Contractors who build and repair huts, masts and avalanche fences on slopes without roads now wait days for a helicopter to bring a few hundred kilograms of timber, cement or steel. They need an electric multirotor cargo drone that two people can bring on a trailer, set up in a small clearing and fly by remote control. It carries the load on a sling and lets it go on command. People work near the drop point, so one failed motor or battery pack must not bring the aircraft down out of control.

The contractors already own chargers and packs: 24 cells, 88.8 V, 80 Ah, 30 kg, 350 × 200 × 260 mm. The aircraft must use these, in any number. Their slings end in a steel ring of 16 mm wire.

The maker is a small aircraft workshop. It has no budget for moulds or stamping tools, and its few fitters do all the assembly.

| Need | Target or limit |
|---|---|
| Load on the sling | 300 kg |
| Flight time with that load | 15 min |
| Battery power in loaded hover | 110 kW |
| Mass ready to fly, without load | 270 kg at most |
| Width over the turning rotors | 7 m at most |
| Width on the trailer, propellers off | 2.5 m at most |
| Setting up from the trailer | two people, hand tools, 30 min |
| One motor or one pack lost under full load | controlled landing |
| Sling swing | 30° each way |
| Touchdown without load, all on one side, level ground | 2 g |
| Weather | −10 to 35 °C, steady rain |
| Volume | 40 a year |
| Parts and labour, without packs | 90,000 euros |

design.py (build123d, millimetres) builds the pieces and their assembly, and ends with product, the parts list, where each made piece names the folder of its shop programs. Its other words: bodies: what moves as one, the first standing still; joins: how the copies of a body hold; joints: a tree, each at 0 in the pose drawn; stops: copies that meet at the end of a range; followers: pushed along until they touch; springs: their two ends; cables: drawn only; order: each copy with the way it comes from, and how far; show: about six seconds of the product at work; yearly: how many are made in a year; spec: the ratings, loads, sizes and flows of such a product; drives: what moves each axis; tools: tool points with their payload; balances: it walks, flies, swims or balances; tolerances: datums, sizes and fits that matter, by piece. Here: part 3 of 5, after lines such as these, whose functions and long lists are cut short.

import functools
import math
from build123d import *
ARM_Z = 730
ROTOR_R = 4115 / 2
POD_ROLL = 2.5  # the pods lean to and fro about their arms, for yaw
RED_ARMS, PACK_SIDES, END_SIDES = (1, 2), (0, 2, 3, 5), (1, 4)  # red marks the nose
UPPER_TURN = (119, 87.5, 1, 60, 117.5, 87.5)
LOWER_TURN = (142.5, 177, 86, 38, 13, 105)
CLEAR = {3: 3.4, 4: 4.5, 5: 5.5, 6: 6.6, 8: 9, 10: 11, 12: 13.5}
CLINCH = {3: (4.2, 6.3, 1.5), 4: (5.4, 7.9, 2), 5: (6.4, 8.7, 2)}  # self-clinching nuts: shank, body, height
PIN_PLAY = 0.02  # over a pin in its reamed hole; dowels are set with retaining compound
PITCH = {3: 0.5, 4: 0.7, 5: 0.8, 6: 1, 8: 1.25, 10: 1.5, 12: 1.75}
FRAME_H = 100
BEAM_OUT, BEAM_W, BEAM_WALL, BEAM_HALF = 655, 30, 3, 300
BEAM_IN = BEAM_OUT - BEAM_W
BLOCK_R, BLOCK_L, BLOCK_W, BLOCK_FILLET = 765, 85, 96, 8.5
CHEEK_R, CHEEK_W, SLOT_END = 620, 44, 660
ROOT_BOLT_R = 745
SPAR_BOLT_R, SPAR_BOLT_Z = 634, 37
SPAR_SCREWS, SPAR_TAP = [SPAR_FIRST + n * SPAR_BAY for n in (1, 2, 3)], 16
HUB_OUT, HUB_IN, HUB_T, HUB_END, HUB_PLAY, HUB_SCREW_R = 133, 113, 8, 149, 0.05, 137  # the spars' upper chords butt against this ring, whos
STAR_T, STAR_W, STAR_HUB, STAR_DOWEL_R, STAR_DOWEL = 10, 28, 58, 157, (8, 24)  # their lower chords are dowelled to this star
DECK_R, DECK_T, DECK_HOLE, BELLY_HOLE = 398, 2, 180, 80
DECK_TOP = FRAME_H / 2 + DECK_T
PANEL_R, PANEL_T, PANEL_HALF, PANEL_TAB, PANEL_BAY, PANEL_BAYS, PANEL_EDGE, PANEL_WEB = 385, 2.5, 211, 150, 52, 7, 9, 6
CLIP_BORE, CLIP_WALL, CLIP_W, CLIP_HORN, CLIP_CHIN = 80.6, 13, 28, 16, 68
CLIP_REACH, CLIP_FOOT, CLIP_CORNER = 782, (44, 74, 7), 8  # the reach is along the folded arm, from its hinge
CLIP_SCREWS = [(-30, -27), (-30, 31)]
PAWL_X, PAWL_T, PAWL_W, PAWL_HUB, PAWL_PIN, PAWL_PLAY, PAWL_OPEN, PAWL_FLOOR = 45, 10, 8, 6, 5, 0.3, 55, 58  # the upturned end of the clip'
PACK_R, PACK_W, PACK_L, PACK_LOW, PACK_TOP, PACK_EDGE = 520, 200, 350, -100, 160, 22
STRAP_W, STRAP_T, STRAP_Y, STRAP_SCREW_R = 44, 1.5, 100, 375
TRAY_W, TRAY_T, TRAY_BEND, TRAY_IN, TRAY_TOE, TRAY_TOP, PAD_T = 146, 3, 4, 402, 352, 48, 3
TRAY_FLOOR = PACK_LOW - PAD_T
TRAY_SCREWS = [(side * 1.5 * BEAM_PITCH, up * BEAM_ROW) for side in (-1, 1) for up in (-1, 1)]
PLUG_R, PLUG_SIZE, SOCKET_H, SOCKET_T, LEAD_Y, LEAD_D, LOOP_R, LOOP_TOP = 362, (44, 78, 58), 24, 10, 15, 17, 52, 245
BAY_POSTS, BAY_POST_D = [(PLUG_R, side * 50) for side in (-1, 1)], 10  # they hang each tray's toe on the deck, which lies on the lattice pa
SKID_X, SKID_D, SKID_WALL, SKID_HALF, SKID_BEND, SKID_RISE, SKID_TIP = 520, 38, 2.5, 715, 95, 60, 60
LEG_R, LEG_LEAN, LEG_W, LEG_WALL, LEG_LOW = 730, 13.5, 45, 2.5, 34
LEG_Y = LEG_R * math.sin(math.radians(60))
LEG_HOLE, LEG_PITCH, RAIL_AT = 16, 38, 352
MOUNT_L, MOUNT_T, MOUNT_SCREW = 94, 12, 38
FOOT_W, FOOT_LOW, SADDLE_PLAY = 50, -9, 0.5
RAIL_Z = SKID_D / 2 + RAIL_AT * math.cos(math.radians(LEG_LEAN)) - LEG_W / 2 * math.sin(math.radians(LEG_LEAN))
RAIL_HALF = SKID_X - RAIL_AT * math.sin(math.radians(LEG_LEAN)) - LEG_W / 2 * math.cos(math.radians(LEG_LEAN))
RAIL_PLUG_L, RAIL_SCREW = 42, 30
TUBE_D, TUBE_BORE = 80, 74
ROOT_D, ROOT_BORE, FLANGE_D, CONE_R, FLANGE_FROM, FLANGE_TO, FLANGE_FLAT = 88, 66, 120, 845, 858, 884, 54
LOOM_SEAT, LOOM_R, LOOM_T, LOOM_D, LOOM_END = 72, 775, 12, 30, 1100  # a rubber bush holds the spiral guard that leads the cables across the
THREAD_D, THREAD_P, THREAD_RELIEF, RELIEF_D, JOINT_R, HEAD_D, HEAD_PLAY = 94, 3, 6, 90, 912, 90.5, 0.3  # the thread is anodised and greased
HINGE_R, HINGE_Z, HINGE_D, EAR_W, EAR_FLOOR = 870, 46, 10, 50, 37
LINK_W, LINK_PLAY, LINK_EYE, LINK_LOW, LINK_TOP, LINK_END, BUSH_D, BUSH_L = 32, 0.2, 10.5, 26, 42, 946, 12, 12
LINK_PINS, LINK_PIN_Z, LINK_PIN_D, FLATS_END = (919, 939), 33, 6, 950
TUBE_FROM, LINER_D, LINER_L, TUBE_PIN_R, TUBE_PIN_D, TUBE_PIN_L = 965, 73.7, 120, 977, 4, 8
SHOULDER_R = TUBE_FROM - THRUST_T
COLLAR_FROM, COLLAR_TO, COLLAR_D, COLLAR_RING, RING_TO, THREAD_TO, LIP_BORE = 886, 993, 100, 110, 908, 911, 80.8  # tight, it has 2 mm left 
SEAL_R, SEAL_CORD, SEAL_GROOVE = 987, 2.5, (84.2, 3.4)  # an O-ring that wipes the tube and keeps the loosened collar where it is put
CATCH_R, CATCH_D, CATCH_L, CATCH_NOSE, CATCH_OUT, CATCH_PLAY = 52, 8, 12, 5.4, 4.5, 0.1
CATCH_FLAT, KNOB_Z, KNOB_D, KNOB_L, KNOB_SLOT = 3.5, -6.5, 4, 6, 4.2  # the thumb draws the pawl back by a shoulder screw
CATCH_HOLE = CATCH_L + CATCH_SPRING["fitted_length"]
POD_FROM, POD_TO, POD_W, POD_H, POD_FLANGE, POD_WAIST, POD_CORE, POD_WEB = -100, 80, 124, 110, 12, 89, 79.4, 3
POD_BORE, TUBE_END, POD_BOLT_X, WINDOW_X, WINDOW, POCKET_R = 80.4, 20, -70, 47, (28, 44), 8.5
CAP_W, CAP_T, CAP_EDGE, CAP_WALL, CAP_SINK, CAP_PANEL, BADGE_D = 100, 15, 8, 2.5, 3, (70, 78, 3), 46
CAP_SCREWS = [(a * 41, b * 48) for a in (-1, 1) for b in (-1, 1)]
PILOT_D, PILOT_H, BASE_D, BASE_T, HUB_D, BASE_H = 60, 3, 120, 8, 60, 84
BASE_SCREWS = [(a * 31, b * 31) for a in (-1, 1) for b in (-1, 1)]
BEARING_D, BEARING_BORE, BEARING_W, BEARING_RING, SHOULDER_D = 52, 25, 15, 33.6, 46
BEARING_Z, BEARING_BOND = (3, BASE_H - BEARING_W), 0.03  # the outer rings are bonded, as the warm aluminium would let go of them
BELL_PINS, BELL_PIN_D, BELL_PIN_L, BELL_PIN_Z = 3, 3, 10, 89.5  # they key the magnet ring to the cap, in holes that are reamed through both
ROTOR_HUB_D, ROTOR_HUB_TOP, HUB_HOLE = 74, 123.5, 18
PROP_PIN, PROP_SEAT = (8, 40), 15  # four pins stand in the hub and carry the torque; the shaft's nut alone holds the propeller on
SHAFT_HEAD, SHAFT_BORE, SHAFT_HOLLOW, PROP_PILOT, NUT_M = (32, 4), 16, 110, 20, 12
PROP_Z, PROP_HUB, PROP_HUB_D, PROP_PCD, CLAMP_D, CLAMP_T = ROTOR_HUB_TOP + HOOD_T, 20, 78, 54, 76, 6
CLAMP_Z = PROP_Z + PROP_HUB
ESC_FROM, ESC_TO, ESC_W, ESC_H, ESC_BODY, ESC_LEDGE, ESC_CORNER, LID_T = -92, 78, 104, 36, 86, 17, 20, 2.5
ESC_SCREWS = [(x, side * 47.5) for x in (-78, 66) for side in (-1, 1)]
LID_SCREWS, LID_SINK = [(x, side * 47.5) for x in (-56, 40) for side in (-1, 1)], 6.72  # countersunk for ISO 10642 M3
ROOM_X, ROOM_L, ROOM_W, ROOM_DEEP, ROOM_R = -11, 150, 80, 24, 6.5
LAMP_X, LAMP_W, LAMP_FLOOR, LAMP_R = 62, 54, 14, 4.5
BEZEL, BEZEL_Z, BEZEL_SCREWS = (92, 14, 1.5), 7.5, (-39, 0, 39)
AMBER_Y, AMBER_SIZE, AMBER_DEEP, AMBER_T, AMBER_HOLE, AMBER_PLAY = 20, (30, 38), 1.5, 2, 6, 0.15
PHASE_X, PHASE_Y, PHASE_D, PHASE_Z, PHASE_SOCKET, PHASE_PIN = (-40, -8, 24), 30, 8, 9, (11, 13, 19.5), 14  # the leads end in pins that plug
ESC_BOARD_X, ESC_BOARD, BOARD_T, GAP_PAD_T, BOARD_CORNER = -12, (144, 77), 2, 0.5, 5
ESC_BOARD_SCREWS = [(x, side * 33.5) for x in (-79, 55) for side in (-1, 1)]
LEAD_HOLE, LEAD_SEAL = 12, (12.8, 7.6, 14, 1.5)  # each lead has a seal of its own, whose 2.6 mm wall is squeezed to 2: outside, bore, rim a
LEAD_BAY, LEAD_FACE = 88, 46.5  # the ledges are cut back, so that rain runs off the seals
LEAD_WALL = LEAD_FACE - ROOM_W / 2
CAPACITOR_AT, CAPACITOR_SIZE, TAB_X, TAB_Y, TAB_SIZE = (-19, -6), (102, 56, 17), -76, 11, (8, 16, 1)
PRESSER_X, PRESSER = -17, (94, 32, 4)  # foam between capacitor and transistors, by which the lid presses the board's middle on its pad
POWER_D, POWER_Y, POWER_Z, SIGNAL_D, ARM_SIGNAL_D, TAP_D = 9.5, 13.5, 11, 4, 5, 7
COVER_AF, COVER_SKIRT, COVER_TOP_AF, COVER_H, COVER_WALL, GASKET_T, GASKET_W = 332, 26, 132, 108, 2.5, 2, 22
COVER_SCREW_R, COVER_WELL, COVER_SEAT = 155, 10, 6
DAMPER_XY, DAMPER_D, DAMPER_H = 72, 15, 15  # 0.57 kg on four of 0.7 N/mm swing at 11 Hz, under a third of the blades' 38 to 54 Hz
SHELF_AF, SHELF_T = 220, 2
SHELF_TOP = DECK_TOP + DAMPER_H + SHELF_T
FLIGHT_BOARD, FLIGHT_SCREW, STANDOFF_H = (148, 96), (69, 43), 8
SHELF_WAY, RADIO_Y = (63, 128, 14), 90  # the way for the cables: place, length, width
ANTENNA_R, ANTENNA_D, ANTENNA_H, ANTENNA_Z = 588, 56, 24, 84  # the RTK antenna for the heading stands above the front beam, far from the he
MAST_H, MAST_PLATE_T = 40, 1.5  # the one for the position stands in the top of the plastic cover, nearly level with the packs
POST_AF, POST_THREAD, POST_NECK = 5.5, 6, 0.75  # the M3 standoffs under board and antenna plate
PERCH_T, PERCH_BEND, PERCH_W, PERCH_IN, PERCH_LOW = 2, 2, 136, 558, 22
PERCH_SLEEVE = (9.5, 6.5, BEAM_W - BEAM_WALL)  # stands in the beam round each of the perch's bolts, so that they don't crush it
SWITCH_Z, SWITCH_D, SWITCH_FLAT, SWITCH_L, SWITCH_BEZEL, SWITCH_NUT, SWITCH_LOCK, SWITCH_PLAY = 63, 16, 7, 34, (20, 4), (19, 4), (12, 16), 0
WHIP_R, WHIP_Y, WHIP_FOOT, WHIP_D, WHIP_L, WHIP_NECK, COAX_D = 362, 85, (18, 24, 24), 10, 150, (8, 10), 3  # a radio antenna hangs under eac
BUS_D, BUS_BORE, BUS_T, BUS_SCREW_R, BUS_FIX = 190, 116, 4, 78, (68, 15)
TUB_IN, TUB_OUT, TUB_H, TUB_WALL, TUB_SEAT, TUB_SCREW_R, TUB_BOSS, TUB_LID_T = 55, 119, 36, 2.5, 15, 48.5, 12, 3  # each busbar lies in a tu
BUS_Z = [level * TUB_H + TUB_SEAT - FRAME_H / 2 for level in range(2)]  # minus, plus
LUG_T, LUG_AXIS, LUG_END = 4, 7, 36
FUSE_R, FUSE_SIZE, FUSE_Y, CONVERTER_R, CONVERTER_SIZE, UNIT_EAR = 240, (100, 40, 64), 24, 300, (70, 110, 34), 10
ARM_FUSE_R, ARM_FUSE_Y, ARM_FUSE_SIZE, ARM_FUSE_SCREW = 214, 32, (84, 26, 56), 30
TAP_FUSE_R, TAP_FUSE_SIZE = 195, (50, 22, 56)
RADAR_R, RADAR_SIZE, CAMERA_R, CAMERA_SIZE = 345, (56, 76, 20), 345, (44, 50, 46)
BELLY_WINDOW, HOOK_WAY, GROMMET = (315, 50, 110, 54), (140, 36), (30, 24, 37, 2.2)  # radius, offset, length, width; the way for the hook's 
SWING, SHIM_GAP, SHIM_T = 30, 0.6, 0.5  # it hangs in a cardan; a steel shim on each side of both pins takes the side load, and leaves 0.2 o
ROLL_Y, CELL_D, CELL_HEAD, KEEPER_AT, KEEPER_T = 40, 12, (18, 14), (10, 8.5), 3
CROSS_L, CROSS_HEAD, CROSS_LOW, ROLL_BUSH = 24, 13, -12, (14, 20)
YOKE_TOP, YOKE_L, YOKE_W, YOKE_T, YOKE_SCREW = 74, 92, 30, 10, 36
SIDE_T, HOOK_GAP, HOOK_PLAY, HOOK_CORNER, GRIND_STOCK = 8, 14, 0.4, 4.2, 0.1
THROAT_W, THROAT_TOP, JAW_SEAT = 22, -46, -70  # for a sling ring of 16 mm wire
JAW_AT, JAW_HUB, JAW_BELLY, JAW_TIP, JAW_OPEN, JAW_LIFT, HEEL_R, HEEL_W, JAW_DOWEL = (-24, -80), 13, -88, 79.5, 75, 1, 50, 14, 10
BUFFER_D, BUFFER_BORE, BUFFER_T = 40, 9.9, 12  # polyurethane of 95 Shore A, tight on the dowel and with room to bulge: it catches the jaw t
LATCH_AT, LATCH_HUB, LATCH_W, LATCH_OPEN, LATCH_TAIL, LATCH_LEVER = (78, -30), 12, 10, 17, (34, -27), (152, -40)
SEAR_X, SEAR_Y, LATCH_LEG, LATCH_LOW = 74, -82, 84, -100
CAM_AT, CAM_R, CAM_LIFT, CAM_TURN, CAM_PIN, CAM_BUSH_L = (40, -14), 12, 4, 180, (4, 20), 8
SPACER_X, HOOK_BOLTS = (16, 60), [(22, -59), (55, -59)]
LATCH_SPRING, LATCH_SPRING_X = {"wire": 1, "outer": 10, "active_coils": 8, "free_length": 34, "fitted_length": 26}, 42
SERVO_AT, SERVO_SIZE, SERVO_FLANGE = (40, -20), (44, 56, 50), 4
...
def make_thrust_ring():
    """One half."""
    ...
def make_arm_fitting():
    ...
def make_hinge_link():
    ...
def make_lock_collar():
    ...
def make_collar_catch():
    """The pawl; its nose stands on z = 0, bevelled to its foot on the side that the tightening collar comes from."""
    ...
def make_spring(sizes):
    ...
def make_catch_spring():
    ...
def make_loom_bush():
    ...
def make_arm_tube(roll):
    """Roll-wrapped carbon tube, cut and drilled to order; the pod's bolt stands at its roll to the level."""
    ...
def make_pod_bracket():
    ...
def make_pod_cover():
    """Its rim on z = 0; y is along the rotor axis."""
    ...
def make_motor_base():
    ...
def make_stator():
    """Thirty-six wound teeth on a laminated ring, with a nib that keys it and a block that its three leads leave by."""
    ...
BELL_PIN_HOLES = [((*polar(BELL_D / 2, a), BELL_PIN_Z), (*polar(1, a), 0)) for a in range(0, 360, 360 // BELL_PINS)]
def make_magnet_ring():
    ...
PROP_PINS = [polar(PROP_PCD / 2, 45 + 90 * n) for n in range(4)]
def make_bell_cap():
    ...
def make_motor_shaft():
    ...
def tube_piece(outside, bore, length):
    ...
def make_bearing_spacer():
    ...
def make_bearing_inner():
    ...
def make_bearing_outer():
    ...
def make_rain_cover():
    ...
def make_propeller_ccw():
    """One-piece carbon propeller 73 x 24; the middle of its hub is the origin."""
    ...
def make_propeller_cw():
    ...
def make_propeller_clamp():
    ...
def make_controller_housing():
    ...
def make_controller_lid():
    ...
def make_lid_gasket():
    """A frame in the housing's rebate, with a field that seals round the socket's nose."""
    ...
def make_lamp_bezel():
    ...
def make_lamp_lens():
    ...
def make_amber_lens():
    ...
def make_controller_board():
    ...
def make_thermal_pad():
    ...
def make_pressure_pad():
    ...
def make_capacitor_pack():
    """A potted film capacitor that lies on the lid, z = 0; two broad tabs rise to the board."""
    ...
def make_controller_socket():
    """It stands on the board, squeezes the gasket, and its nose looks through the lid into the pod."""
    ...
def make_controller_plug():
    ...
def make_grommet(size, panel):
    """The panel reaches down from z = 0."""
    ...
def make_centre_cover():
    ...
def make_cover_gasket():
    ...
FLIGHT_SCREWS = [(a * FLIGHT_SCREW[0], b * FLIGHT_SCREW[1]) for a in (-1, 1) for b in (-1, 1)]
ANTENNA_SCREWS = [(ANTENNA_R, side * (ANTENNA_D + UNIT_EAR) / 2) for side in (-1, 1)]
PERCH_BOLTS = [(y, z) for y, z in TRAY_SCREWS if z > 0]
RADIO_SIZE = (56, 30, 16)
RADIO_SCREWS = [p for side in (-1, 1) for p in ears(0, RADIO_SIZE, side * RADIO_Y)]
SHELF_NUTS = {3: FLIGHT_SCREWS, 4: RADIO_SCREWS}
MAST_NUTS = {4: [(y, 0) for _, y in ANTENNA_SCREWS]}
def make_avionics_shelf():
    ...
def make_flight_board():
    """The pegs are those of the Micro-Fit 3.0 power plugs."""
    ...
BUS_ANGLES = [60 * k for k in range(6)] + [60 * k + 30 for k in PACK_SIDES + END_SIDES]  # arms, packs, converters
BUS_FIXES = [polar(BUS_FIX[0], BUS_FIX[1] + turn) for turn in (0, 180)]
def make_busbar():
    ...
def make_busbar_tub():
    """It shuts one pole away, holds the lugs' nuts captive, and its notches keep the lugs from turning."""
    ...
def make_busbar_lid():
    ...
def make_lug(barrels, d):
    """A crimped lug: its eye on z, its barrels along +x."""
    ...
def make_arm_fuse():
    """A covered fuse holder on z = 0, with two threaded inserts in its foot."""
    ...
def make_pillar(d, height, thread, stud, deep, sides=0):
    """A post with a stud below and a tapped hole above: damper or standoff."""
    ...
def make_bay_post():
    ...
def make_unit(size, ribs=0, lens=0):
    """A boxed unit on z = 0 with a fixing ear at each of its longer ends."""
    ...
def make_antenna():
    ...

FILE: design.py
def make_antenna_post():
    with BuildPart() as post:
        Cylinder(0.59 * POST_AF, MAST_H, align=LOW)
        chamfer(post.edges().filter_by(GeomType.CIRCLE), 0.08 * POST_AF)  # turned ends, which cut the hexagon's corners
        with BuildSketch():
            RegularPolygon(POST_AF / 2, 6, major_radius=False, rotation=30)
        extrude(amount=MAST_H, mode=Mode.INTERSECT)
        with Locations((0, 0, MAST_H)):
            Cylinder(3 / 2, POST_THREAD, align=HIGH, mode=Mode.SUBTRACT)
        Cylinder(3 / 2 - 0.65 * PITCH[3], POST_NECK, align=HIGH)
        with Locations((0, 0, -POST_NECK)):
            Cylinder(3 / 2, POST_THREAD - POST_NECK, align=HIGH)
        chamfer(post.edges().group_by(Axis.Z)[0], 0.6 * PITCH[3])
    return post.part


def mast_outline():
    with BuildSketch() as plate:
        RectangleRounded(*FLIGHT_BOARD, BOARD_CORNER)
        with Locations(*FLIGHT_SCREWS):
            Circle(CLEAR[3] / 2, mode=Mode.SUBTRACT)
    return plate.sketch


def make_antenna_plate():
    """The ground plane of the antenna under the cover."""
    return nut_plate(mast_outline(), MAST_NUTS, MAST_PLATE_T)


def make_whip():
    """A sleeve dipole on a flange, z = 0; its socket looks through the belly plate."""
    with BuildPart() as whip:
        add(make_unit(WHIP_FOOT))
        Cylinder(WHIP_D / 2, WHIP_L, align=LOW)
        fillet(whip.edges().sort_by(Axis.Z)[-1], 4)
        Cylinder(WHIP_NECK[0] / 2, WHIP_NECK[1], align=HIGH)
    return whip.part


def switch_section(play=0):
    """The flat keeps the key from turning the whole switch."""
    with BuildSketch() as section:
        Circle((SWITCH_D + play) / 2)
        split(bisect_by=Plane.YZ.offset(SWITCH_FLAT + play / 2), keep=Keep.BOTTOM)
    return section.sketch


def make_key_switch():
    """The panel's front is z = 0."""
    with BuildPart() as body:
        Cylinder(SWITCH_BEZEL[0] / 2, SWITCH_BEZEL[1], align=LOW)
        chamfer(body.edges().sort_by(Axis.Z)[-1], 1.5)
        extrude(switch_section(), SWITCH_L, dir=(0, 0, -1))
        with Locations((0, 0, SWITCH_BEZEL[1])):
            Hole((SWITCH_LOCK[0] + SWITCH_PLAY / 2) / 2, SWITCH_LOCK[1])
    return body.part


def make_key_lock():
    with BuildPart() as lock:
        with Locations((0, 0, SWITCH_BEZEL[1])):
            Cylinder(SWITCH_LOCK[0] / 2, SWITCH_LOCK[1], align=HIGH)
            Box(2, 7, SWITCH_LOCK[1] - 2, align=HIGH, mode=Mode.SUBTRACT)  # keyway
    return lock.part


def make_key_nut():
    with BuildPart() as nut:
        with BuildSketch():
            RegularPolygon(SWITCH_NUT[0] / 2, 6, major_radius=False)
            Circle(SWITCH_D / 2, mode=Mode.SUBTRACT)
        extrude(amount=SWITCH_NUT[1])
    return nut.part


def make_antenna_perch():
    """An angle that rises from the inner face of the front beam, in the side's coordinates."""
    inside, outside = (BEAM_IN - PERCH_T, ANTENNA_Z - PERCH_T), (BEAM_IN, ANTENNA_Z)
    with BuildSketch() as section:
        Polygon((PERCH_IN, inside[1]), inside, (inside[0], PERCH_LOW), (BEAM_IN, PERCH_LOW), outside, (PERCH_IN, ANTENNA_Z), align=None)
        fillet(near(section.vertices(), [inside]), PERCH_BEND)
        fillet(near(section.vertices(), [outside]), PERCH_BEND + PERCH_T)
    with BuildPart() as perch:
        extrude(Plane.XZ * section.sketch, PERCH_W / 2, both=True)
        with Locations(*[facing((BEAM_IN, y, z), (1, 0, 0)) for y, z in PERCH_BOLTS]):
            Hole(CLEAR[6] / 2, PERCH_T)
        extrude(along(BEAM_IN, 0, SWITCH_Z) * switch_section(SWITCH_PLAY), PERCH_T, dir=(-1, 0, 0), mode=Mode.SUBTRACT)
        with Locations(*ANTENNA_SCREWS):
            Hole(CLINCH[4][0] / 2)
    return perch.part


def make_perch_sleeve():
    return tube_piece(*PERCH_SLEEVE)


# ======== Cargo hook. The jaw is a load beam that the load swings open; its tip rests on the sear of a sprung latch, which a cam or the hand lever trips.
YOKE_SCREWS = [(side * YOKE_SCREW, 0) for side in (-1, 1)]
YOKE_IN = CROSS_L / 2 + SHIM_GAP
YOKE_OUT = YOKE_IN + YOKE_T
KEEPER_HOLE = (YOKE_OUT, ROLL_Y + KEEPER_AT[1], KEEPER_AT[0])
JAW_STOP = (JAW_AT[0], JAW_AT[1] + HEEL_R)
SPACER_TOP = LATCH_AT[1] + turned(LATCH_TAIL[0] - LATCH_AT[0], LATCH_TAIL[1] - LATCH_AT[1], LATCH_OPEN)[1] - LATCH_W / 2  # stops the latch
SPACER_LOW = JAW_SEAT + (SPACER_X[1] - JAW_AT[0]) * math.tan(math.radians(JAW_LIFT))  # stops the jaw
SPRING_FLOOR, SPRING_POCKET = LATCH_TAIL[1] - LATCH_W / 2 - LATCH_SPRING["fitted_length"], LATCH_SPRING["outer"] + 0.5


def star_outline():
    with BuildSketch() as plan:
        Circle(STAR_HUB)
        with PolarLocations(STAR_DOWEL_R / 2, 6):
            SlotCenterToCenter(STAR_DOWEL_R, STAR_W)
        fillet([v for v in plan.vertices() if abs(math.hypot(v.X, v.Y) - STAR_HUB) < 0.01 and v.X < STAR_HUB - 0.01], 8.5)
    return plan.sketch


def make_hook_star():
    with BuildPart() as star:
        extrude(star_outline(), STAR_T)
        for places, d in ((on_arms([(HUB_SCREW_R, 0)]), CLEAR[6]), (on_arms([(STAR_DOWEL_R, 0)]), STAR_DOWEL[0] + PIN_PLAY), (YOKE_SCREWS, 8), (TUB_SCREWS, 5)):
            with Locations(*places):
                Hole(d / 2)
    return star.part

def yoke_outline():
    under, low = YOKE_TOP - YOKE_T, ROLL_Y - CROSS_HEAD
    half = [(YOKE_L / 2, YOKE_TOP), (YOKE_L / 2, under), (YOKE_OUT, under), (YOKE_OUT, low), (YOKE_IN, low), (YOKE_IN, under)]
    with BuildSketch() as outline:
        Polygon(*[(-x, y) for x, y in half], *reversed(half), align=None)
        fillet([v for v in outline.vertices() if abs(v.Y - under) < 0.01 and abs(v.X) < YOKE_SCREW], HOOK_CORNER)
    return outline.sketch


def make_hook_yoke():
    with BuildPart() as yoke:
        extrude(yoke_outline(), YOKE_W / 2, both=True)
        with Locations(facing((0, ROLL_Y, 0), (1, 0, 0))):
            Hole((CELL_D + PIN_PLAY) / 2)
        with Locations(facing(KEEPER_HOLE, (1, 0, 0))):
            Hole(4 / 2, YOKE_T)
        with Locations(*[facing((x, YOKE_TOP, 0), (0, 1, 0)) for x, _ in YOKE_SCREWS]):
            Hole(CLEAR[8] / 2, YOKE_T)
    return yoke.part


def make_load_cell():
    """A measuring pin along z, its head on z = 0; the flag under the head keeps it in and upright."""
    with BuildPart() as cell:
        Cylinder(CELL_D / 2 - 0.01, 2 * YOKE_OUT, align=HIGH)
        chamfer(cell.edges().sort_by(Axis.Z)[0], 1)
        Cylinder(CELL_HEAD[0] / 2, CELL_HEAD[1], align=LOW)
        with BuildSketch():
            SlotCenterPoint((KEEPER_AT[1] / 2, KEEPER_AT[0] / 2), KEEPER_AT[::-1], 8)
            with Locations(KEEPER_AT[::-1]):
                Circle(CLEAR[4] / 2, mode=Mode.SUBTRACT)
        extrude(amount=KEEPER_T)
    return cell.part


def cross_outline():
    """Seen along the roll pin."""
    stem = HOOK_GAP - 2 * SHIM_GAP
    with BuildSketch() as outline:
        with Locations((0, (ROLL_Y + CROSS_LOW) / 2)):
            RectangleRounded(stem, ROLL_Y - CROSS_LOW, 1)
        with Locations((0, ROLL_Y)):
            Circle(CROSS_HEAD)
        fillet([v for v in outline.vertices() if abs(abs(v.X) - stem / 2) < 0.01 and v.Y > 0], HOOK_CORNER)
    return outline.sketch


def make_cross_link():
    with BuildPart() as link:
        extrude(cross_outline(), CROSS_L / 2, both=True)
        with Locations((0, ROLL_Y)):
            Hole(ROLL_BUSH[0] / 2)
        with Locations(Plane.YZ):
            Hole(BUSH_D / 2)
    return link.part


def cheek_outline():
    """Behind the throat it carries the jaw; in front it shields the latch's toe, with a way for the ring to slide out."""
    half, (jx, jy), front = THROAT_W / 2, JAW_AT, LATCH_AT[0] + 20
    corners = [(-12, 13), (jx - 16, JAW_STOP[1] + 12), (jx - 16, jy - JAW_HUB), (-half, jy - JAW_HUB), (half, JAW_SEAT), (52, JAW_SEAT), (66, LATCH_LOW + 2), (front, LATCH_LOW + 2), (front, -20), (12, 13)]
    with BuildSketch() as outline:
        Polygon(*corners[:4], (-half, THROAT_TOP - half), (half, THROAT_TOP - half), *corners[4:], align=None)
        with Locations((0, THROAT_TOP - half)):
            Circle(half, mode=Mode.SUBTRACT)
        fillet(near(outline.vertices(), corners), 6.5)
    return outline.sketch


CHEEK_PINS = [(0, 0), JAW_AT, LATCH_AT]


def make_hook_cheek():
    with BuildPart() as cheek:
        extrude(cheek_outline(), SIDE_T / 2, both=True)
        for places, d in ((CHEEK_PINS, HINGE_D + PIN_PLAY), ([CAM_AT], BUSH_D), ([JAW_STOP], JAW_DOWEL + PIN_PLAY), (HOOK_BOLTS, CLEAR[5])):
            with Locations(*places):
                Hole(d / 2)
    return cheek.part


def spacer_outline():
    with BuildSketch() as outline:
        with Locations((sum(SPACER_X) / 2, (SPACER_TOP + SPACER_LOW) / 2)):
            RectangleRounded(SPACER_X[1] - SPACER_X[0], SPACER_TOP - SPACER_LOW, 1)
    return outline.sketch


def make_hook_spacer():
    with BuildPart() as spacer:
        extrude(spacer_outline(), HOOK_GAP / 2, both=True)
        with Locations(*HOOK_BOLTS):
            Hole(CLEAR[5] / 2)
        with Locations(facing((LATCH_SPRING_X, SPACER_TOP, 0), (0, 1, 0))):
            Hole(SPRING_POCKET / 2, SPACER_TOP - SPRING_FLOOR)
    return spacer.part


def jaw_outline():
    """The ring lies a quarter of the way from pin to tip; the heel meets the buffer when the jaw swings open."""
    x, y = JAW_AT
    heel = polar(HEEL_R / 2, 90 + JAW_OPEN + math.degrees(math.asin((HEEL_W + BUFFER_D) / 2 / HEEL_R)))
    bevel = JAW_TIP - SEAR_X
    with BuildSketch() as jaw:
        Polygon((x, JAW_SEAT), (x, JAW_BELLY), (0, JAW_BELLY), (SEAR_X - 4, SEAR_Y), (JAW_TIP, SEAR_Y), (JAW_TIP, JAW_SEAT - bevel), (SEAR_X, JAW_SEAT), align=None)
        with Locations(JAW_AT):
            Circle(JAW_HUB)
        SlotCenterPoint((x + heel[0], y + heel[1]), (x + 2 * heel[0], y + 2 * heel[1]), HEEL_W)
        fillet([v for v in jaw.vertices() if abs(math.dist((v.X, v.Y), JAW_AT) - JAW_HUB) < 0.01], HOOK_CORNER)
    return jaw.sketch


def make_cargo_jaw():
    with BuildPart() as jaw:
        extrude(jaw_outline(), JAW_T / 2, both=True)
        with Locations(JAW_AT):
            Hole(BUSH_D / 2)
    return jaw.part


def make_jaw_buffer():
    return tube_piece(BUFFER_D, BUFFER_BORE, BUFFER_T)


def latch_outline():
    """The sear lies plumb under the pin, so the load does not turn it; the closing jaw pushes it aside by the ramp."""
    (x, y), outside = LATCH_AT, LATCH_LEG + LATCH_W
    leg = [(x, y), (LATCH_LEG, y - 2 * LATCH_HUB), (LATCH_LEG, SEAR_Y), (SEAR_X, SEAR_Y), (SEAR_X, SEAR_Y - 2), (LATCH_LEG - 1, LATCH_LOW), (outside, LATCH_LOW + 4), (outside, y)]
    with BuildSketch() as latch:
        Polygon(*leg, align=None)
        with Locations(LATCH_AT):
            Circle(LATCH_HUB)
        SlotCenterPoint(((LATCH_TAIL[0] + x) / 2, LATCH_TAIL[1]), LATCH_TAIL, LATCH_W)
        SlotCenterPoint(((LATCH_LEVER[0] + x) / 2, (LATCH_LEVER[1] + LATCH_TAIL[1]) / 2), LATCH_LEVER, LATCH_W)
        add(offset(offset(latch.sketch, HOOK_CORNER, mode=Mode.PRIVATE), -HOOK_CORNER, mode=Mode.PRIVATE))  # rounds the inside corners
    return latch.sketch


def make_hook_latch():
    with BuildPart() as latch:
        extrude(latch_outline(), JAW_T / 2, both=True)
        with Locations(LATCH_AT):
            Hole(BUSH_D / 2)
    return latch.part


def make_latch_spring():
    return make_spring(LATCH_SPRING)


def cam_outline():
    with BuildSketch() as outline:
        with Locations((0, CAM_LIFT)):
            Circle(CAM_R)
    return outline.sketch


def make_release_cam():
    with BuildPart() as cam:
        extrude(cam_outline(), JAW_T / 2, both=True)
        Hole((HINGE_D + PIN_PLAY) / 2)
        with Locations(Plane.XZ):
            Hole((CAM_PIN[0] + PIN_PLAY) / 2)
    return cam.part


def make_release_servo():
    """It lies on z = 0; its flange takes the two bolts of the spacer."""
    width, length, high = SERVO_SIZE
    with BuildPart() as case:
        with BuildSketch():
            with Locations(SERVO_AT):
                RectangleRounded(width, length, 6)
        extrude(amount=high)
        chamfer(case.edges().group_by(Axis.Z)[-1], 2)
        with BuildSketch():
            with Locations((sum(SPACER_X) / 2, HOOK_BOLTS[0][1] + 5)):
                RectangleRounded(SPACER_X[1] - SPACER_X[0], 22, 5)
            with Locations(*HOOK_BOLTS):
                Circle(CLEAR[5] / 2, mode=Mode.SUBTRACT)
        extrude(amount=SERVO_FLANGE)
        with Locations(CAM_AT):
            Cylinder(CAM_R + 0.1, high / 2, align=LOW, mode=Mode.SUBTRACT)
    return case.part


def make_release_output():
    """The servo's output shaft, cross-drilled; the middle of the hook is z = 0."""
    with BuildPart() as shaft:
        Cylinder(HINGE_D / 2 - 0.01, HOOK_W + 2)
        chamfer(shaft.edges().sort_by(Axis.Z)[0], 0.5)
        with Locations((0, 0, HOOK_W / 2 + 1)):
            Cylinder(CAM_R, SERVO_SIZE[2] / 2 - 1, align=LOW)
        with Locations(Plane.XZ):
            Hole((CAM_PIN[0] + PIN_PLAY) / 2)
    return shaft.part


# ======== Standard parts
CAP_HEAD = {3: 5.5, 4: 7, 5: 8.5, 6: 10, 8: 13, 10: 16, 12: 18}
BUTTON_HEAD = {3: 5.7, 4: 7.6, 5: 9.5, 6: 10.5, 8: 14}
WASHER = (12, 6.4, 1.6)  # ISO 7089 M6
SHIM, SHIM_BORE = {10: 16, 12: 18}, 0.1  # DIN 988: outside, and play on the pin
KEY = {3: 2.5, 4: 3, 5: 4, 6: 5, 8: 6, 10: 8, 12: 10}


@functools.cache
def make_screw(name):
    """ISO 4762 cap screws and ISO 7380 button head screws."""
    standard, size = name.split()
    d, length = (int(n) for n in size[1:].split("x"))
    cap = standard == "ISO4762"
    r, high = (CAP_HEAD[d] / 2, d) if cap else (BUTTON_HEAD[d] / 2, 0.55 * d)
    head = [(r, 0.9 * high), (0.9 * r, high)] if cap else [(r, 0.15 * high), (0.8 * r, 0.62 * high), (0.46 * r, high)]
    with BuildPart() as screw:
        revolve(ring_of([(0, -length), (d / 2 - 0.4, -length), (d / 2, 0.4 - length), (d / 2, 0), (r, 0), *head, (0, high)]), Axis.Z)
        with BuildSketch(Plane.XY.offset(high)):
            RegularPolygon(KEY[d] / 2 * (1 if cap else 0.8), 6, major_radius=False)
        extrude(amount=-0.55 * high, mode=Mode.SUBTRACT)
    return screw.part


def make_lid_screw():
    """ISO 10642 M3 x 8, the top of its head on z = 0."""
    with BuildPart() as screw:
        revolve(ring_of([(0, -8), (1.1, -8), (1.5, -7.6), (1.5, 1.5 - LID_SINK / 2), (LID_SINK / 2, 0), (0, 0)]), Axis.Z)
        with BuildSketch():
            RegularPolygon(1, 6, major_radius=False)
        extrude(amount=-1.1, mode=Mode.SUBTRACT)
    return screw.part


def make_tapping_screw():
    """Pan head, 4.2 x 13."""
    with BuildPart() as screw:
        revolve(ring_of([(0, -13), (0.4, -13), (2.1, -9.6), (2.1, 0), (4, 0), (4, 2), (2.6, 3.5), (0, 3.5)]), Axis.Z)
        with Locations((0, 0, 3.5), Pos(0, 0, 3.5) * Rot(0, 0, 90)):
            Box(4, 1, 2, align=HIGH, mode=Mode.SUBTRACT)
    return screw.part


@functools.cache
def make_lock_nut(d):
    flats, high, over = {5: (8, 4.7, 6.2), 6: (10, 5.2, 7), 8: (13, 6.8, 9.2)}[d]
    with BuildPart() as nut:
        with BuildSketch():
            RegularPolygon(flats / 2, 6, major_radius=False)
        extrude(amount=high)
        Cylinder(0.46 * flats, over, align=LOW)
        Hole(d / 2)
    return nut.part


@functools.cache
def make_clinch_nut(d):
    shank, body, high = CLINCH[d]
    with BuildPart() as nut:
        Cylinder(body / 2, high, align=LOW)
        Cylinder(shank / 2, 0.9, align=HIGH)
        Hole(d / 2)
    return nut.part


def make_dome_nut():
    with BuildPart() as nut:
        with BuildSketch():
            RegularPolygon(9, 6, major_radius=False)
        extrude(amount=9.6)
        Cylinder(8.55, 24, align=LOW)
        fillet(nut.edges().sort_by(Axis.Z)[-1], 8)
        Hole(NUT_M / 2, 14.4)
    return nut.part


def make_dowel(d, length):
    with BuildPart() as dowel:
        Cylinder(d / 2, length, align=LOW)
        chamfer(dowel.edges().filter_by(GeomType.CIRCLE), d / 10)
    return dowel.part


def make_shoulder_screw(d, length):
    """After ISO 7379, the shoulder's end on z = 0."""
    thread, stud, neck, relief, head, high = {4: (3, 7, 2.2, 1.5, 7, 3), 10: (8, 13, 6.2, 2.8, 16, 7)}[d]
    with BuildPart() as pin:
        revolve(ring_of([(0, -stud), (thread / 2, -stud), (thread / 2, -relief), (neck / 2, -relief), (neck / 2, 0), (d / 2 - 0.01, 0), (d / 2 - 0.01, length),
                         (head / 2, length), (head / 2, length + high), (0, length + high)]), Axis.Z)
        with BuildSketch(Plane.XY.offset(length + high)):
            RegularPolygon(d / 4, 6, major_radius=False)
        extrude(amount=-0.6 * high, mode=Mode.SUBTRACT)
    return pin.part


def make_collar_seal():
    with BuildPart() as seal:
        Torus(TUBE_D / 2 + SEAL_CORD / 2, SEAL_CORD / 2)
    return seal.part


# ======== Places
CENTRE = Pos(0, 0, ARM_Z)
ARMS = [CENTRE * Rot(0, 0, 60 * k) for k in range(6)]
HINGES = [arm * HINGE for arm in ARMS]
SIDES = [CENTRE * Rot(0, 0, 60 * k + 30) for k in range(6)]
BAYS, ENDS = [SIDES[k] for k in PACK_SIDES], [SIDES[k] for k in END_SIDES]
ROLLS = [POD_ROLL if k % 2 else -POD_ROLL for k in range(6)]
PODS = [arm * Pos(ROTOR_R, 0, 0) * Rot(roll, 0, 0) for arm, roll in zip(ARMS, ROLLS)]
HALVES = [pod * Rot(flip, 0, 0) for pod in PODS for flip in (0, 180)]  # upper, lower; upper, lower; ...
MOTORS = [half * Pos(0, 0, POD_H / 2) for half in HALVES]
ROTORS = [MOTORS[2 * k + low] * Rot(0, 0, -LOWER_TURN[k] if low else UPPER_TURN[k]) for k in range(6) for low in (0, 1)]
PROPS = [rotor * Pos(0, 0, PROP_Z + PROP_HUB / 2) * Rot(180 * (m % 2), 0, 0) for m, rotor in enumerate(ROTORS)]
CCW = [m for m in range(12) if (m // 2 + m) % 2]
CW = [m for m in range(12) if m not in CCW]
ESCS = [half * Pos(0, -POD_W / 2 - LID_T, 0) * Rot(90, 0, 0) for half in HALVES]
FLIP = Rot(180, 0, 0)
UPRIGHT = Rot(90, 0, 0)  # stands a flat piece up: its y becomes z
CORNERS = [CENTRE * Rot(0, 0, turn) * Pos(0, side * LEG_Y, -ARM_Z) for turn in (0, 180) for side in (-1, 1)]  # on the floor, x outboard
LEGS = [corner * Pos(SKID_X, 0, SKID_D / 2) * Rot(0, -LEG_LEAN, 0) for corner in CORNERS]
MOUNTS = [corner * Pos(LEG_R / 2, 0, ARM_Z - FRAME_H / 2) for corner in CORNERS]
RAIL_ENDS = [corner * Pos(RAIL_HALF, 0, RAIL_Z) for corner in CORNERS]
SKIDS = [Rot(0, 0, turn) * Pos(SKID_X, 0, SKID_D / 2) for turn in (0, 180)]
CLIPS = [arm * Pos(*CLIP_AT, FRAME_H / 2) * Rot(0, 0, CLIP_TURN) for arm in ARMS]
PAWLS = [clip * CLIP_PLANE.location for clip in CLIPS]
TUBS = [CENTRE * Pos(0, 0, z - TUB_SEAT) for z in BUS_Z]
BUSES = [CENTRE * Pos(0, 0, z + BUS_T) for z in BUS_Z]
LUGS = [[bus * Rot(0, 0, a) * Pos(BUS_SCREW_R, 0, 0) for a in BUS_ANGLES] for bus in BUSES]
SHELF = CENTRE * Pos(0, 0, SHELF_TOP)
MAST = SHELF * Pos(0, 0, STANDOFF_H + BOARD_T + MAST_H + MAST_PLATE_T)
HOOK = CENTRE * Pos(0, 0, HOOK_Z) * UPRIGHT


def along(r, y=0, z=0):
    """On an arm at radius r: z outward, y up."""
    return Plane((r, y, z), x_dir=(0, 1, 0), z_dir=(1, 0, 0)).location


def across(x, y, z):
    """A screw that goes in along y, its head to the side that y lies on."""
    return facing((x, y, z), (0, math.copysign(1, y), 0))


def under(place, points):
    return [place * Pos(x, y, 0) * FLIP for x, y in points]


def over(place, points):
    return [place * Pos(x, y, 0) for x, y in points]


SWITCH = ENDS[0] * along(BEAM_IN, 0, SWITCH_Z)

# The clinch nuts of each size: the copy that they are pressed into, and their place on its far face
BELLY, DECK = CENTRE * Pos(0, 0, -FRAME_H / 2), CENTRE * Pos(0, 0, FRAME_H / 2)
NUTS = {d: [(host, place) for host, places in hosts for place in places] for d, hosts in {
    3: [("Avionics shelf-1", under(SHELF * Pos(0, 0, -SHELF_T), SHELF_NUTS[3]))],
    4: [("Avionics shelf-1", under(SHELF * Pos(0, 0, -SHELF_T), SHELF_NUTS[4])), ("Deck-1", under(DECK, DECK_NUTS[4])),
        ("Belly plate-1", under(BELLY * Pos(0, 0, -DECK_T), UNIT_SCREWS) + over(BELLY, SENSOR_SCREWS)),
        ("Antenna perch-1", under(ENDS[0] * Pos(0, 0, ANTENNA_Z - PERCH_T), ANTENNA_SCREWS)), ("Antenna plate-1", under(MAST * Pos(0, 0, -MAST_PLATE_T), MAST_NUTS[4]))],
    5: [("Belly plate-1", over(BELLY, BELLY_NUTS[5])), *[(f"Beam-{k + 1}", under(SIDES[k] * along(BEAM_OUT - BEAM_WALL), TRAY_SCREWS)) for k in PACK_SIDES]]}.items()}
SCREWS = {"Spar bolt, thread lock": "ISO4762 M10x45", "Root screw, thread lock": "ISO4762 M8x16", "Beam screw, thread lock": "ISO4762 M8x16", "Plate screw, thread lock": "ISO7380 M6x12", "Clip screw, thread lock": "ISO4762 M6x20",
          "Tray screw, thread lock": "ISO7380 M5x10", "Strap screw, thread lock": "ISO7380 M5x10", "Socket screw, thread lock": "ISO7380 M5x25", "Mount screw, thread lock": "ISO4762 M8x25", "Leg screw, thread lock": "ISO7380 M8x20", "Rail screw, thread lock": "ISO4762 M8x16",
          "Skid bolt": "ISO4762 M6x60", "Pod bolt": "ISO4762 M8x100", "Pod cover screw, thread lock": "ISO7380 M4x20", "Motor screw, thread lock": "ISO4762 M8x20",
          "Controller screw, thread lock": "ISO4762 M4x30", "Board screw, thread lock": "ISO4762 M3x8", "Cover screw, thread lock": "ISO7380 M4x16", "Unit screw, nylon patch": "ISO4762 M4x8", "Shelf screw, thread lock": "ISO4762 M4x6",
          "Antenna plate screw, thread lock": "ISO4762 M3x6", "Fuse screw, thread lock": "ISO7380 M4x8", "Lug screw": "ISO4762 M8x20", "Post screw, thread lock": "ISO7380 M5x16", "Star screw, thread lock": "ISO4762 M6x25",
          "Hub screw, thread lock": "ISO7380 M6x20", "Tub screw, nylon patch": "ISO4762 M5x90", "Bezel screw, thread lock": "ISO7380 M3x8", "Perch bolt": "ISO4762 M6x45",
          "Yoke screw, thread lock": "ISO7380 M8x20", "Cell screw, thread lock": "ISO4762 M4x10", "Servo bolt": "ISO4762 M5x45"}

if __name__ == "__main__":
    screw = {name: make_screw(size) for name, size in SCREWS.items()}
    block, beam, spar, panel, clip = make_corner_block(), make_beam(), make_spar(), make_lattice_panel(), make_stowage_clip()
    pawl, pawl_spring, pawl_pin = make_clip_pawl(), make_pawl_spring(), make_dowel(PAWL_PIN, CLIP_W)
    tray, pad, pack, bumper, girth, strap = make_pack_tray(), make_pack_pad(), make_pack(), make_pack_bumper(), make_girth_strap(), make_pack_strap()
    socket, plug, left_foot, right_foot = make_pack_socket(), make_pack_plug(), make_pack_foot(-1), make_pack_foot(1)
    leg, rail, rail_plug, mount, foot, skid, skid_plug = make_leg(), make_cross_rail(), make_rail_plug(), make_leg_mount(), make_foot(), make_skid(), make_skid_plug()
    root, fitting, link, collar, seal, loom_bush = make_root_sleeve(), make_arm_fitting(), make_hinge_link(), make_lock_collar(), make_collar_seal(), make_loom_bush()
    hinge_pin, catch, catch_spring, knob = make_shoulder_screw(HINGE_D, EAR_W), make_collar_catch(), make_catch_spring(), make_shoulder_screw(KNOB_D, KNOB_L)
    left_tube, right_tube, thrust_ring = make_arm_tube(-POD_ROLL), make_arm_tube(POD_ROLL), make_thrust_ring()
    link_pin, tube_pin, hinge_bush = make_dowel(LINK_PIN_D, EAR_W), make_dowel(TUBE_PIN_D, TUBE_PIN_L), tube_piece(BUSH_D, HINGE_D, BUSH_L)
    bracket, pod_cover = make_pod_bracket(), make_pod_cover()
    base, stator, magnets, bell, shaft, spacer = make_motor_base(), make_stator(), make_magnet_ring(), make_bell_cap(), make_motor_shaft(), make_bearing_spacer()
    inner, outer, hood, clamp, dome_nut = make_bearing_inner(), make_bearing_outer(), make_rain_cover(), make_propeller_clamp(), make_dome_nut()
    ccw, cw, bell_pin, prop_pin = make_propeller_ccw(), make_propeller_cw(), make_dowel(BELL_PIN_D, BELL_PIN_L), make_dowel(*PROP_PIN)
    housing, lid, lens, amber, esc_board, gap_pad = make_controller_housing(), make_controller_lid(), make_lamp_lens(), make_amber_lens(), make_controller_board(), make_thermal_pad()
    lead_seal, capacitor, presser, lid_gasket, lid_screw, bezel = make_grommet(LEAD_SEAL, LEAD_WALL), make_capacitor_pack(), make_pressure_pad(), make_lid_gasket(), make_lid_screw(), make_lamp_bezel()
    inlet, inlet_plug, arm_fuse, post, star_dowel = make_controller_socket(), make_controller_plug(), make_arm_fuse(), make_bay_post(), make_dowel(*STAR_DOWEL)
    tub, busbar, tapping_screw = make_busbar_tub(), make_busbar(), make_tapping_screw()
    arm_lug, pack_lug, tap_lug = make_lug((-POWER_Y, POWER_Y), POWER_D), make_lug((0,), LEAD_D - 2), make_lug((0,), TAP_D)
    damper, antenna, whip = make_pillar(DAMPER_D, DAMPER_H, 4, 10, 5), make_antenna(), make_whip()
    standoff, mast_post = make_pillar(POST_AF, STANDOFF_H, 3, POST_THREAD, POST_THREAD, 6), make_antenna_post()
    fuse, tap_fuse, converter, radio = make_unit(FUSE_SIZE), make_unit(TAP_FUSE_SIZE), make_unit(CONVERTER_SIZE, ribs=7), make_unit(RADIO_SIZE)
    cheek, hook_pin, hook_bush, cam_bush = make_hook_cheek(), make_shoulder_screw(HINGE_D, HOOK_W), tube_piece(BUSH_D, HINGE_D, BUSH_L), tube_piece(BUSH_D, HINGE_D, CAM_BUSH_L)
    roll_shim, pitch_shim = (tube_piece(SHIM[d], d + SHIM_BORE, SHIM_T) for d in (CELL_D, HINGE_D))
    nut5, nut6, nut8, washer = make_lock_nut(5), make_lock_nut(6), make_lock_nut(8), tube_piece(*WASHER)
    assembly = Compound(children=[
        CENTRE * Pos(0, 0, -DECK_TOP) * make_belly_plate(),  # Belly plate-1
        DECK * make_deck(),  # Deck-1
        *[place * make_clinch_nut(3) for _, place in NUTS[3]],  # Clinch nut M3
        *[place * make_clinch_nut(4) for _, place in NUTS[4]],  # Clinch nut M4
        *[place * make_clinch_nut(5) for _, place in NUTS[5]],  # Clinch nut M5
        *[arm * Pos(BLOCK_R, 0, 0) * block for arm in ARMS],  # Corner block
        *[arm * UPRIGHT * spar for arm in ARMS],  # Spar
        *[arm * across(SPAR_BOLT_R, CHEEK_W / 2, up * SPAR_BOLT_Z) * screw["Spar bolt, thread lock"] for arm in ARMS for up in (-1, 1)],  # Spar bolt, thread lock
        *[side * along(BEAM_IN) * beam for side in SIDES],  # Beam
        *[side * along(BEAM_IN + BEAM_WALL, y, z) * screw["Beam screw, thread lock"] for side in SIDES for y, z in BEAM_ENDS],  # Beam screw, thread lock
        *[side * along(PANEL_R) * panel for side in SIDES],  # Lattice panel
        *[arm * face * Pos(x, 0, DECK_TOP) * screw["Plate screw, thread lock"] for face in (FLIP, Pos()) for arm in ARMS for x in SPAR_SCREWS],  # Plate screw, thread lock
        DECK * Pos(0, 0, -HUB_T) * make_hub_ring(),  # Hub ring-1
        *[arm * Pos(HUB_SCREW_R, 0, DECK_TOP) * screw["Hub screw, thread lock"] for arm in ARMS],  # Hub screw, thread lock
        *[place * clip for place in CLIPS],  # Stowage clip
        *[place * pawl for place in PAWLS],  # Clip pawl
        *[place * facing((*PAWL_SEAT, 0), (0, 1, 0)) * pawl_spring for place in PAWLS],  # Pawl spring
        *[place * Pos(*PAWL_AT, -CLIP_W / 2) * pawl_pin for place in PAWLS],  # Pawl pin
        *[place * Pos(x, y, CLIP_FOOT[2]) * washer for place in CLIPS for x, y in CLIP_SCREWS],  # Clip washer
        *[place * Pos(x, y, CLIP_FOOT[2] + WASHER[2]) * screw["Clip screw, thread lock"] for place in CLIPS for x, y in CLIP_SCREWS],  # Clip screw, thread lock
        *[bay * tray for bay in BAYS],  # Pack tray
        *[bay * along(BEAM_OUT + TRAY_T, y, z) * screw["Tray screw, thread lock"] for bay in BAYS for y, z in TRAY_SCREWS],  # Tray screw, thread lock
        *[bay * Pos(x, y, -FRAME_H / 2) * post for bay in BAYS for x, y in BAY_POSTS],  # Bay post
        *[bay * Pos(x, y, -DECK_TOP - TRAY_T) * FLIP * screw["Post screw, thread lock"] for bay in BAYS for x, y in BAY_POSTS],  # Post screw, thread lock
        *[bay * Pos(PACK_R, 0, TRAY_FLOOR) * pad for bay in BAYS],  # Pack pad
        *[bay * Pos(PACK_R, 0, 0) * pack for bay in BAYS],  # Battery pack
        *[bay * Pos(PACK_R, 0, 0) * Rot(0, 0, turn) * bumper for bay in BAYS for turn in (0, 180)],  # Pack bumper
        *[bay * Pos(PACK_R, 0, 0) * Rot(0, 0, turn) * left_foot for bay in BAYS for turn in (0, 180)],  # Left pack foot
        *[bay * Pos(PACK_R, 0, 0) * Rot(0, 0, turn) * right_foot for bay in BAYS for turn in (0, 180)],  # Right pack foot
        *[bay * Pos(PACK_R, 0, 0) * girth for bay in BAYS],  # Girth strap
        *[bay * Pos(0, y, 0) * strap for bay in BAYS for _, y in STRAP_SCREWS],  # Pack strap
        *[bay * Pos(x, y, -DECK_TOP - STRAP_T) * FLIP * screw["Strap screw, thread lock"] for bay in BAYS for x, y in STRAP_SCREWS],  # Strap screw, thread lock
        *[bay * Pos(PLUG_R, 0, DECK_TOP) * socket for bay in BAYS],  # Pack socket
        *[bay * Pos(x, y, DECK_TOP) * screw["Socket screw, thread lock"] for bay in BAYS for x, y in BAY_POSTS],  # Socket screw, thread lock
        *[bay * Pos(PLUG_R, 0, DECK_TOP) * plug for bay in BAYS],  # Pack plug

        *[place * UPRIGHT * mount for place in MOUNTS],  # Leg mount
        *[place * Pos(side * MOUNT_SCREW, 0, -MOUNT_T) * FLIP * screw["Mount screw, thread lock"] for place in MOUNTS for side in (-1, 1)],  # Mount screw, thread lock
        *[place * leg for place in LEGS],  # Leg
        *[place * UPRIGHT * foot for place in LEGS],  # Foot
        *[place * across(0, side * LEG_W / 2, z) * screw["Leg screw, thread lock"] for place in LEGS for z in LEG_SCREWS for side in (-1, 1)],  # Leg screw, thread lock
        *[Pos(0, side * LEG_Y, RAIL_Z) * rail for side in (-1, 1)],  # Cross rail
        *[place * UPRIGHT * rail_plug for place in RAIL_ENDS],  # Rail plug
        *[place * across(-RAIL_SCREW, side * LEG_W / 2, 0) * screw["Leg screw, thread lock"] for place in RAIL_ENDS for side in (-1, 1)],  # Leg screw, thread lock
        *[place * along(LEG_WALL - LEG_W / 2, 0, RAIL_AT) * screw["Rail screw, thread lock"] for place in LEGS],  # Rail screw, thread lock
        *[place * skid for place in SKIDS],  # Skid
        *[place * facing(*skid_end(side)) * skid_plug for place in SKIDS for side in (-1, 1)],  # Skid plug
        *[place * along(FOOT_W / 2) * screw["Skid bolt"] for place in LEGS],  # Skid bolt
        *[place * along(-FOOT_W / 2) * FLIP * nut6 for place in LEGS],  # Skid nut
        *[HINGES[k] * along(BLOCK_R) * root for k in range(6) if k not in RED_ARMS],  # Root sleeve
        *[HINGES[k] * along(BLOCK_R) * root for k in RED_ARMS],  # Red root sleeve
        *[arm * across(ROOT_BOLT_R, side * BLOCK_W / 2, 0) * screw["Root screw, thread lock"] for arm in ARMS for side in (-1, 1)],  # Root screw, thread lock
        *[arm * along(LOOM_R) * loom_bush for arm in ARMS],  # Loom bush
        *[arm * along(FLANGE_TO, CATCH_R) * catch for arm in HINGES],  # Collar catch
        *[arm * along(FLANGE_TO - CATCH_HOLE, CATCH_R) * catch_spring for arm in HINGES],  # Catch spring
        *[arm * across(FLANGE_TO + KNOB_Z, CATCH_R + CATCH_FLAT, 0) * knob for arm in HINGES],  # Catch knob, thread lock
        *[arm * facing((HINGE_R, EAR_W / 2, HINGE_Z), (0, -1, 0)) * hinge_pin for arm in HINGES],  # Hinge pin
        *[arm * across(HINGE_R, EAR_W / 2, HINGE_Z) * nut8 for arm in HINGES],  # Hinge nut
        *[arm * Pos(HINGE_R, 0, HINGE_Z) * UPRIGHT * link for arm in HINGES],  # Hinge link
        *[arm * across(HINGE_R, side * (LINK_W / 2 - BUSH_L), HINGE_Z) * hinge_bush for arm in HINGES for side in (-1, 1)],  # Hinge bush
        *[arm * facing((r, -EAR_W / 2, LINK_PIN_Z), (0, 1, 0)) * link_pin for arm in HINGES for r in LINK_PINS],  # Link pin
        *[arm * along(JOINT_R) * fitting for arm in HINGES],  # Arm fitting
        *[arm * along(TUBE_FROM) * left_tube for arm in HINGES[::2]],  # Left arm tube
        *[arm * along(TUBE_FROM) * right_tube for arm in HINGES[1::2]],  # Right arm tube
        *[arm * across(TUBE_PIN_R, side * (TUBE_D / 2 - TUBE_PIN_L), 0) * tube_pin for arm in HINGES for side in (-1, 1)],  # Tube pin
        *[arm * along(SHOULDER_R) * Rot(0, 0, turn) * thrust_ring for arm in HINGES for turn in (90, 270)],  # Thrust ring
        *[arm * along(COLLAR_FROM) * collar for arm in HINGES],  # Lock collar
        *[arm * along(SEAL_R) * seal for arm in ARMS],  # Collar seal
        *[pod * bracket for pod in PODS],  # Pod bracket
        *[pod * across(POD_BOLT_X, POD_WAIST / 2, 0) * screw["Pod bolt"] for pod in PODS],  # Pod bolt
        *[pod * across(POD_BOLT_X, -POD_WAIST / 2, 0) * nut8 for pod in PODS],  # Pod nut
        *[pod * along(POD_TO) * pod_cover for pod in PODS],  # Pod cover
        *[pod * along(POD_TO + CAP_T - CAP_SINK, y, z) * screw["Pod cover screw, thread lock"] for pod in PODS for y, z in CAP_SCREWS],  # Pod cover screw, thread lock
        *[motor * base for motor in MOTORS],  # Motor base
        *[motor * Pos(x, y, BASE_T) * screw["Motor screw, thread lock"] for motor in MOTORS for x, y in BASE_SCREWS],  # Motor screw, thread lock
        *[motor * stator for motor in MOTORS],  # Motor stator
        *[motor * Pos(0, 0, z) * outer for motor in MOTORS for z in BEARING_Z],  # Bearing outer ring
        *[motor * Pos(0, 0, z) * inner for motor in MOTORS for z in BEARING_Z],  # Bearing inner ring
        *[motor * Pos(0, 0, BEARING_Z[0] + BEARING_W) * spacer for motor in MOTORS],  # Bearing spacer
        *[motor * shaft for motor in MOTORS],  # Motor shaft
        *[rotor * magnets for rotor in ROTORS],  # Motor rotor
        *[rotor * bell for rotor in ROTORS],  # Bell cap
        *[rotor * facing(*hole) * FLIP * bell_pin for rotor in ROTORS for hole in BELL_PIN_HOLES],  # Bell pin
        *[rotor * Pos(0, 0, ROTOR_HUB_TOP) * hood for rotor in ROTORS],  # Rain cover
        *[PROPS[m] * ccw for m in CCW],  # Propeller CCW
        *[PROPS[m] * cw for m in CW],  # Propeller CW
        *[rotor * Pos(0, 0, CLAMP_Z) * clamp for rotor in ROTORS],  # Propeller clamp
        *[rotor * Pos(x, y, ROTOR_HUB_TOP - PROP_SEAT) * prop_pin for rotor in ROTORS for x, y in PROP_PINS],  # Propeller pin
        *[rotor * Pos(0, 0, CLAMP_Z + CLAMP_T) * dome_nut for rotor in ROTORS],  # Shaft nut, nylon patch
        *[esc * housing for esc in ESCS],  # Controller housing
        *[esc * Pos(ESC_BOARD_X, 0, ROOM_DEEP) * gap_pad for esc in ESCS],  # Thermal pad
        *[esc * Pos(ESC_BOARD_X, 0, ROOM_DEEP) * FLIP * esc_board for esc in ESCS],  # Controller board
        *[esc * Pos(x, y, ROOM_DEEP - BOARD_T) * FLIP * screw["Board screw, thread lock"] for esc in ESCS for x, y in ESC_BOARD_SCREWS],  # Board screw, thread lock
        *[esc * Pos(0, 0, LAMP_FLOOR) * lens for esc in ESCS],  # Lamp lens
        *[esc * Pos(0, 0, ESC_H - AMBER_DEEP) * amber for esc in ESCS],  # Amber lens
        *[esc * Pos(0, 0, -LID_T) * lid for esc in ESCS],  # Controller lid
        *[esc * lid_gasket for esc in ESCS],  # Lid gasket
        *[esc * Pos(x, y, -LID_T) * FLIP * lid_screw for esc in ESCS for x, y in LID_SCREWS],  # Lid screw, thread lock
        *[esc * along(ESC_TO, 0, BEZEL_Z) * bezel for esc in ESCS],  # Lamp bezel
        *[esc * along(ESC_TO + BEZEL[2], y, BEZEL_Z) * screw["Bezel screw, thread lock"] for esc in ESCS for y in BEZEL_SCREWS],  # Bezel screw, thread lock
        *[esc * capacitor for esc in ESCS],  # Capacitor pack
        *[esc * Pos(PRESSER_X, 0, CAPACITOR_SIZE[2]) * presser for esc in ESCS],  # Pressure pad
        *[esc * inlet for esc in ESCS],  # Controller socket
        *[esc * inlet_plug for esc in ESCS],  # Controller plug
        *[esc * across(x, LEAD_FACE, PHASE_Z) * lead_seal for esc in ESCS for x in PHASE_X],  # Lead seal
        *[esc * Pos(x, y, ESC_LEDGE) * screw["Controller screw, thread lock"] for esc in ESCS for x, y in ESC_SCREWS],  # Controller screw, thread lock
        *[place * tub for place in TUBS],  # Busbar tub
        TUBS[1] * Pos(0, 0, TUB_H) * make_busbar_lid(),  # Busbar lid-1
        *[TUBS[1] * Pos(x, y, TUB_H + TUB_LID_T) * screw["Tub screw, nylon patch"] for x, y in TUB_SCREWS],  # Tub screw, nylon patch
        *[bus * Pos(0, 0, -BUS_T) * busbar for bus in BUSES],  # Busbar
        *[bus * Pos(x, y, 0) * tapping_screw for bus in BUSES for x, y in BUS_FIXES],  # Busbar screw
        *[place * arm_lug for level in LUGS for place in level[:6]],  # Arm lug
        *[place * pack_lug for level in LUGS for place in level[6:10]],  # Pack lug
        *[place * tap_lug for level in LUGS for place in level[10:]],  # Converter lug
        *[place * Pos(0, 0, LUG_T) * screw["Lug screw"] for level in LUGS for place in level],  # Lug screw
        *[place * Pos(0, 0, -BUS_T) * FLIP * nut8 for level in LUGS for place in level],  # Lug nut
        *[end * Pos(TAP_FUSE_R, 0, -FRAME_H / 2) * tap_fuse for end in ENDS],  # Converter fuse
        *[bay * Pos(FUSE_R, FUSE_Y, -FRAME_H / 2) * fuse for bay in BAYS],  # Pack fuse
        *[arm * Pos(ARM_FUSE_R, side * ARM_FUSE_Y, -FRAME_H / 2) * arm_fuse for arm in ARMS for side in (-1, 1)],  # Motor fuse
        *[place * screw["Fuse screw, thread lock"] for place in under(CENTRE * Pos(0, 0, -DECK_TOP), ARM_FUSE_SCREWS)],  # Fuse screw, thread lock
        ENDS[1] * Pos(*HOOK_WAY, -FRAME_H / 2) * make_grommet(GROMMET, DECK_T),  # Belly grommet-1
        *[end * Pos(CONVERTER_R, 0, -FRAME_H / 2) * converter for end in ENDS],  # Converter
        ENDS[0] * Pos(CAMERA_R, 0, -DECK_TOP) * FLIP * make_unit(CAMERA_SIZE, lens=24),  # Camera-1
        ENDS[1] * Pos(RADAR_R, 0, -DECK_TOP) * FLIP * make_unit(RADAR_SIZE),  # Height radar-1
        *[end * Pos(WHIP_R, WHIP_Y, -DECK_TOP) * FLIP * whip for end in ENDS],  # Radio antenna
        *[SHELF * Pos(0, side * RADIO_Y, 0) * radio for side in (-1, 1)],  # Radio
        *[CENTRE * Pos(x, y, 3 - FRAME_H / 2) * screw["Unit screw, nylon patch"] for x, y in UNIT_SCREWS],  # Unit screw, nylon patch
        *[CENTRE * Pos(x, y, -DECK_TOP - 3) * FLIP * screw["Unit screw, nylon patch"] for x, y in SENSOR_SCREWS],  # Unit screw, nylon patch
        *[SHELF * Pos(x, y, 3) * screw["Unit screw, nylon patch"] for x, y in RADIO_SCREWS],  # Unit screw, nylon patch
        *[ENDS[0] * Pos(x, y, ANTENNA_Z + 3) * screw["Unit screw, nylon patch"] for x, y in ANTENNA_SCREWS],  # Unit screw, nylon patch
        *[MAST * Pos(x, y, 3) * screw["Unit screw, nylon patch"] for x, y in MAST_NUTS[4]],  # Unit screw, nylon patch
        *[CENTRE * Pos(x, y, DECK_TOP) * damper for x, y in DAMPERS],  # Shelf damper
        SHELF * Pos(0, 0, -SHELF_T) * make_avionics_shelf(),  # Avionics shelf-1
        *[SHELF * Pos(x, y, 0) * screw["Shelf screw, thread lock"] for x, y in DAMPERS],  # Shelf screw, thread lock
        *[SHELF * Pos(x, y, 0) * standoff for x, y in FLIGHT_SCREWS],  # Board standoff
        SHELF * Pos(0, 0, STANDOFF_H) * make_flight_board(),  # Flight controller board-1
        *[SHELF * Pos(x, y, STANDOFF_H + BOARD_T) * mast_post for x, y in FLIGHT_SCREWS],  # Antenna post, thread lock
        MAST * Pos(0, 0, -MAST_PLATE_T) * make_antenna_plate(),  # Antenna plate-1
        *[MAST * Pos(x, y, 0) * screw["Antenna plate screw, thread lock"] for x, y in FLIGHT_SCREWS],  # Antenna plate screw, thread lock
        ENDS[0] * make_antenna_perch(),  # Antenna perch-1
        *[ENDS[0] * along(BEAM_IN, y, z) * make_perch_sleeve() for y, z in PERCH_BOLTS],  # Perch sleeve
        *[ENDS[0] * along(BEAM_OUT, y, z) * screw["Perch bolt"] for y, z in PERCH_BOLTS],  # Perch bolt
        *[ENDS[0] * along(BEAM_IN - PERCH_T, y, z) * FLIP * nut6 for y, z in PERCH_BOLTS],  # Perch nut
        *[place * antenna for place in (ENDS[0] * Pos(ANTENNA_R, 0, ANTENNA_Z), MAST * Rot(0, 0, 90))],  # RTK antenna
        SWITCH * make_key_switch(),  # Key switch-1
        SWITCH * make_key_lock(),  # Key switch lock-1
        SWITCH * Pos(0, 0, -PERCH_T) * FLIP * make_key_nut(),  # Key switch nut-1
        CENTRE * Pos(0, 0, DECK_TOP) * make_cover_gasket(),  # Cover gasket-1
        CENTRE * Pos(0, 0, DECK_TOP + GASKET_T) * make_centre_cover(),  # Centre cover-1
        *[CENTRE * Pos(x, y, DECK_TOP + GASKET_T + COVER_SEAT) * screw["Cover screw, thread lock"] for x, y in COVER_SCREWS],  # Cover screw, thread lock
        CENTRE * Pos(0, 0, -DECK_TOP - STAR_T) * make_hook_star(),  # Hook star-1
        *[arm * Pos(HUB_SCREW_R, 0, -DECK_TOP - STAR_T) * FLIP * screw["Star screw, thread lock"] for arm in ARMS],  # Star screw, thread lock
        *[arm * Pos(STAR_DOWEL_R, 0, -DECK_TOP - STAR_T) * star_dowel for arm in ARMS],  # Star dowel
        HOOK * make_hook_yoke(),  # Hook yoke-1
        *[HOOK * facing((x, YOKE_TOP - YOKE_T, 0), (0, -1, 0)) * screw["Yoke screw, thread lock"] for x, _ in YOKE_SCREWS],  # Yoke screw, thread lock
        HOOK * along(YOKE_OUT, ROLL_Y) * make_load_cell(),  # Load cell-1
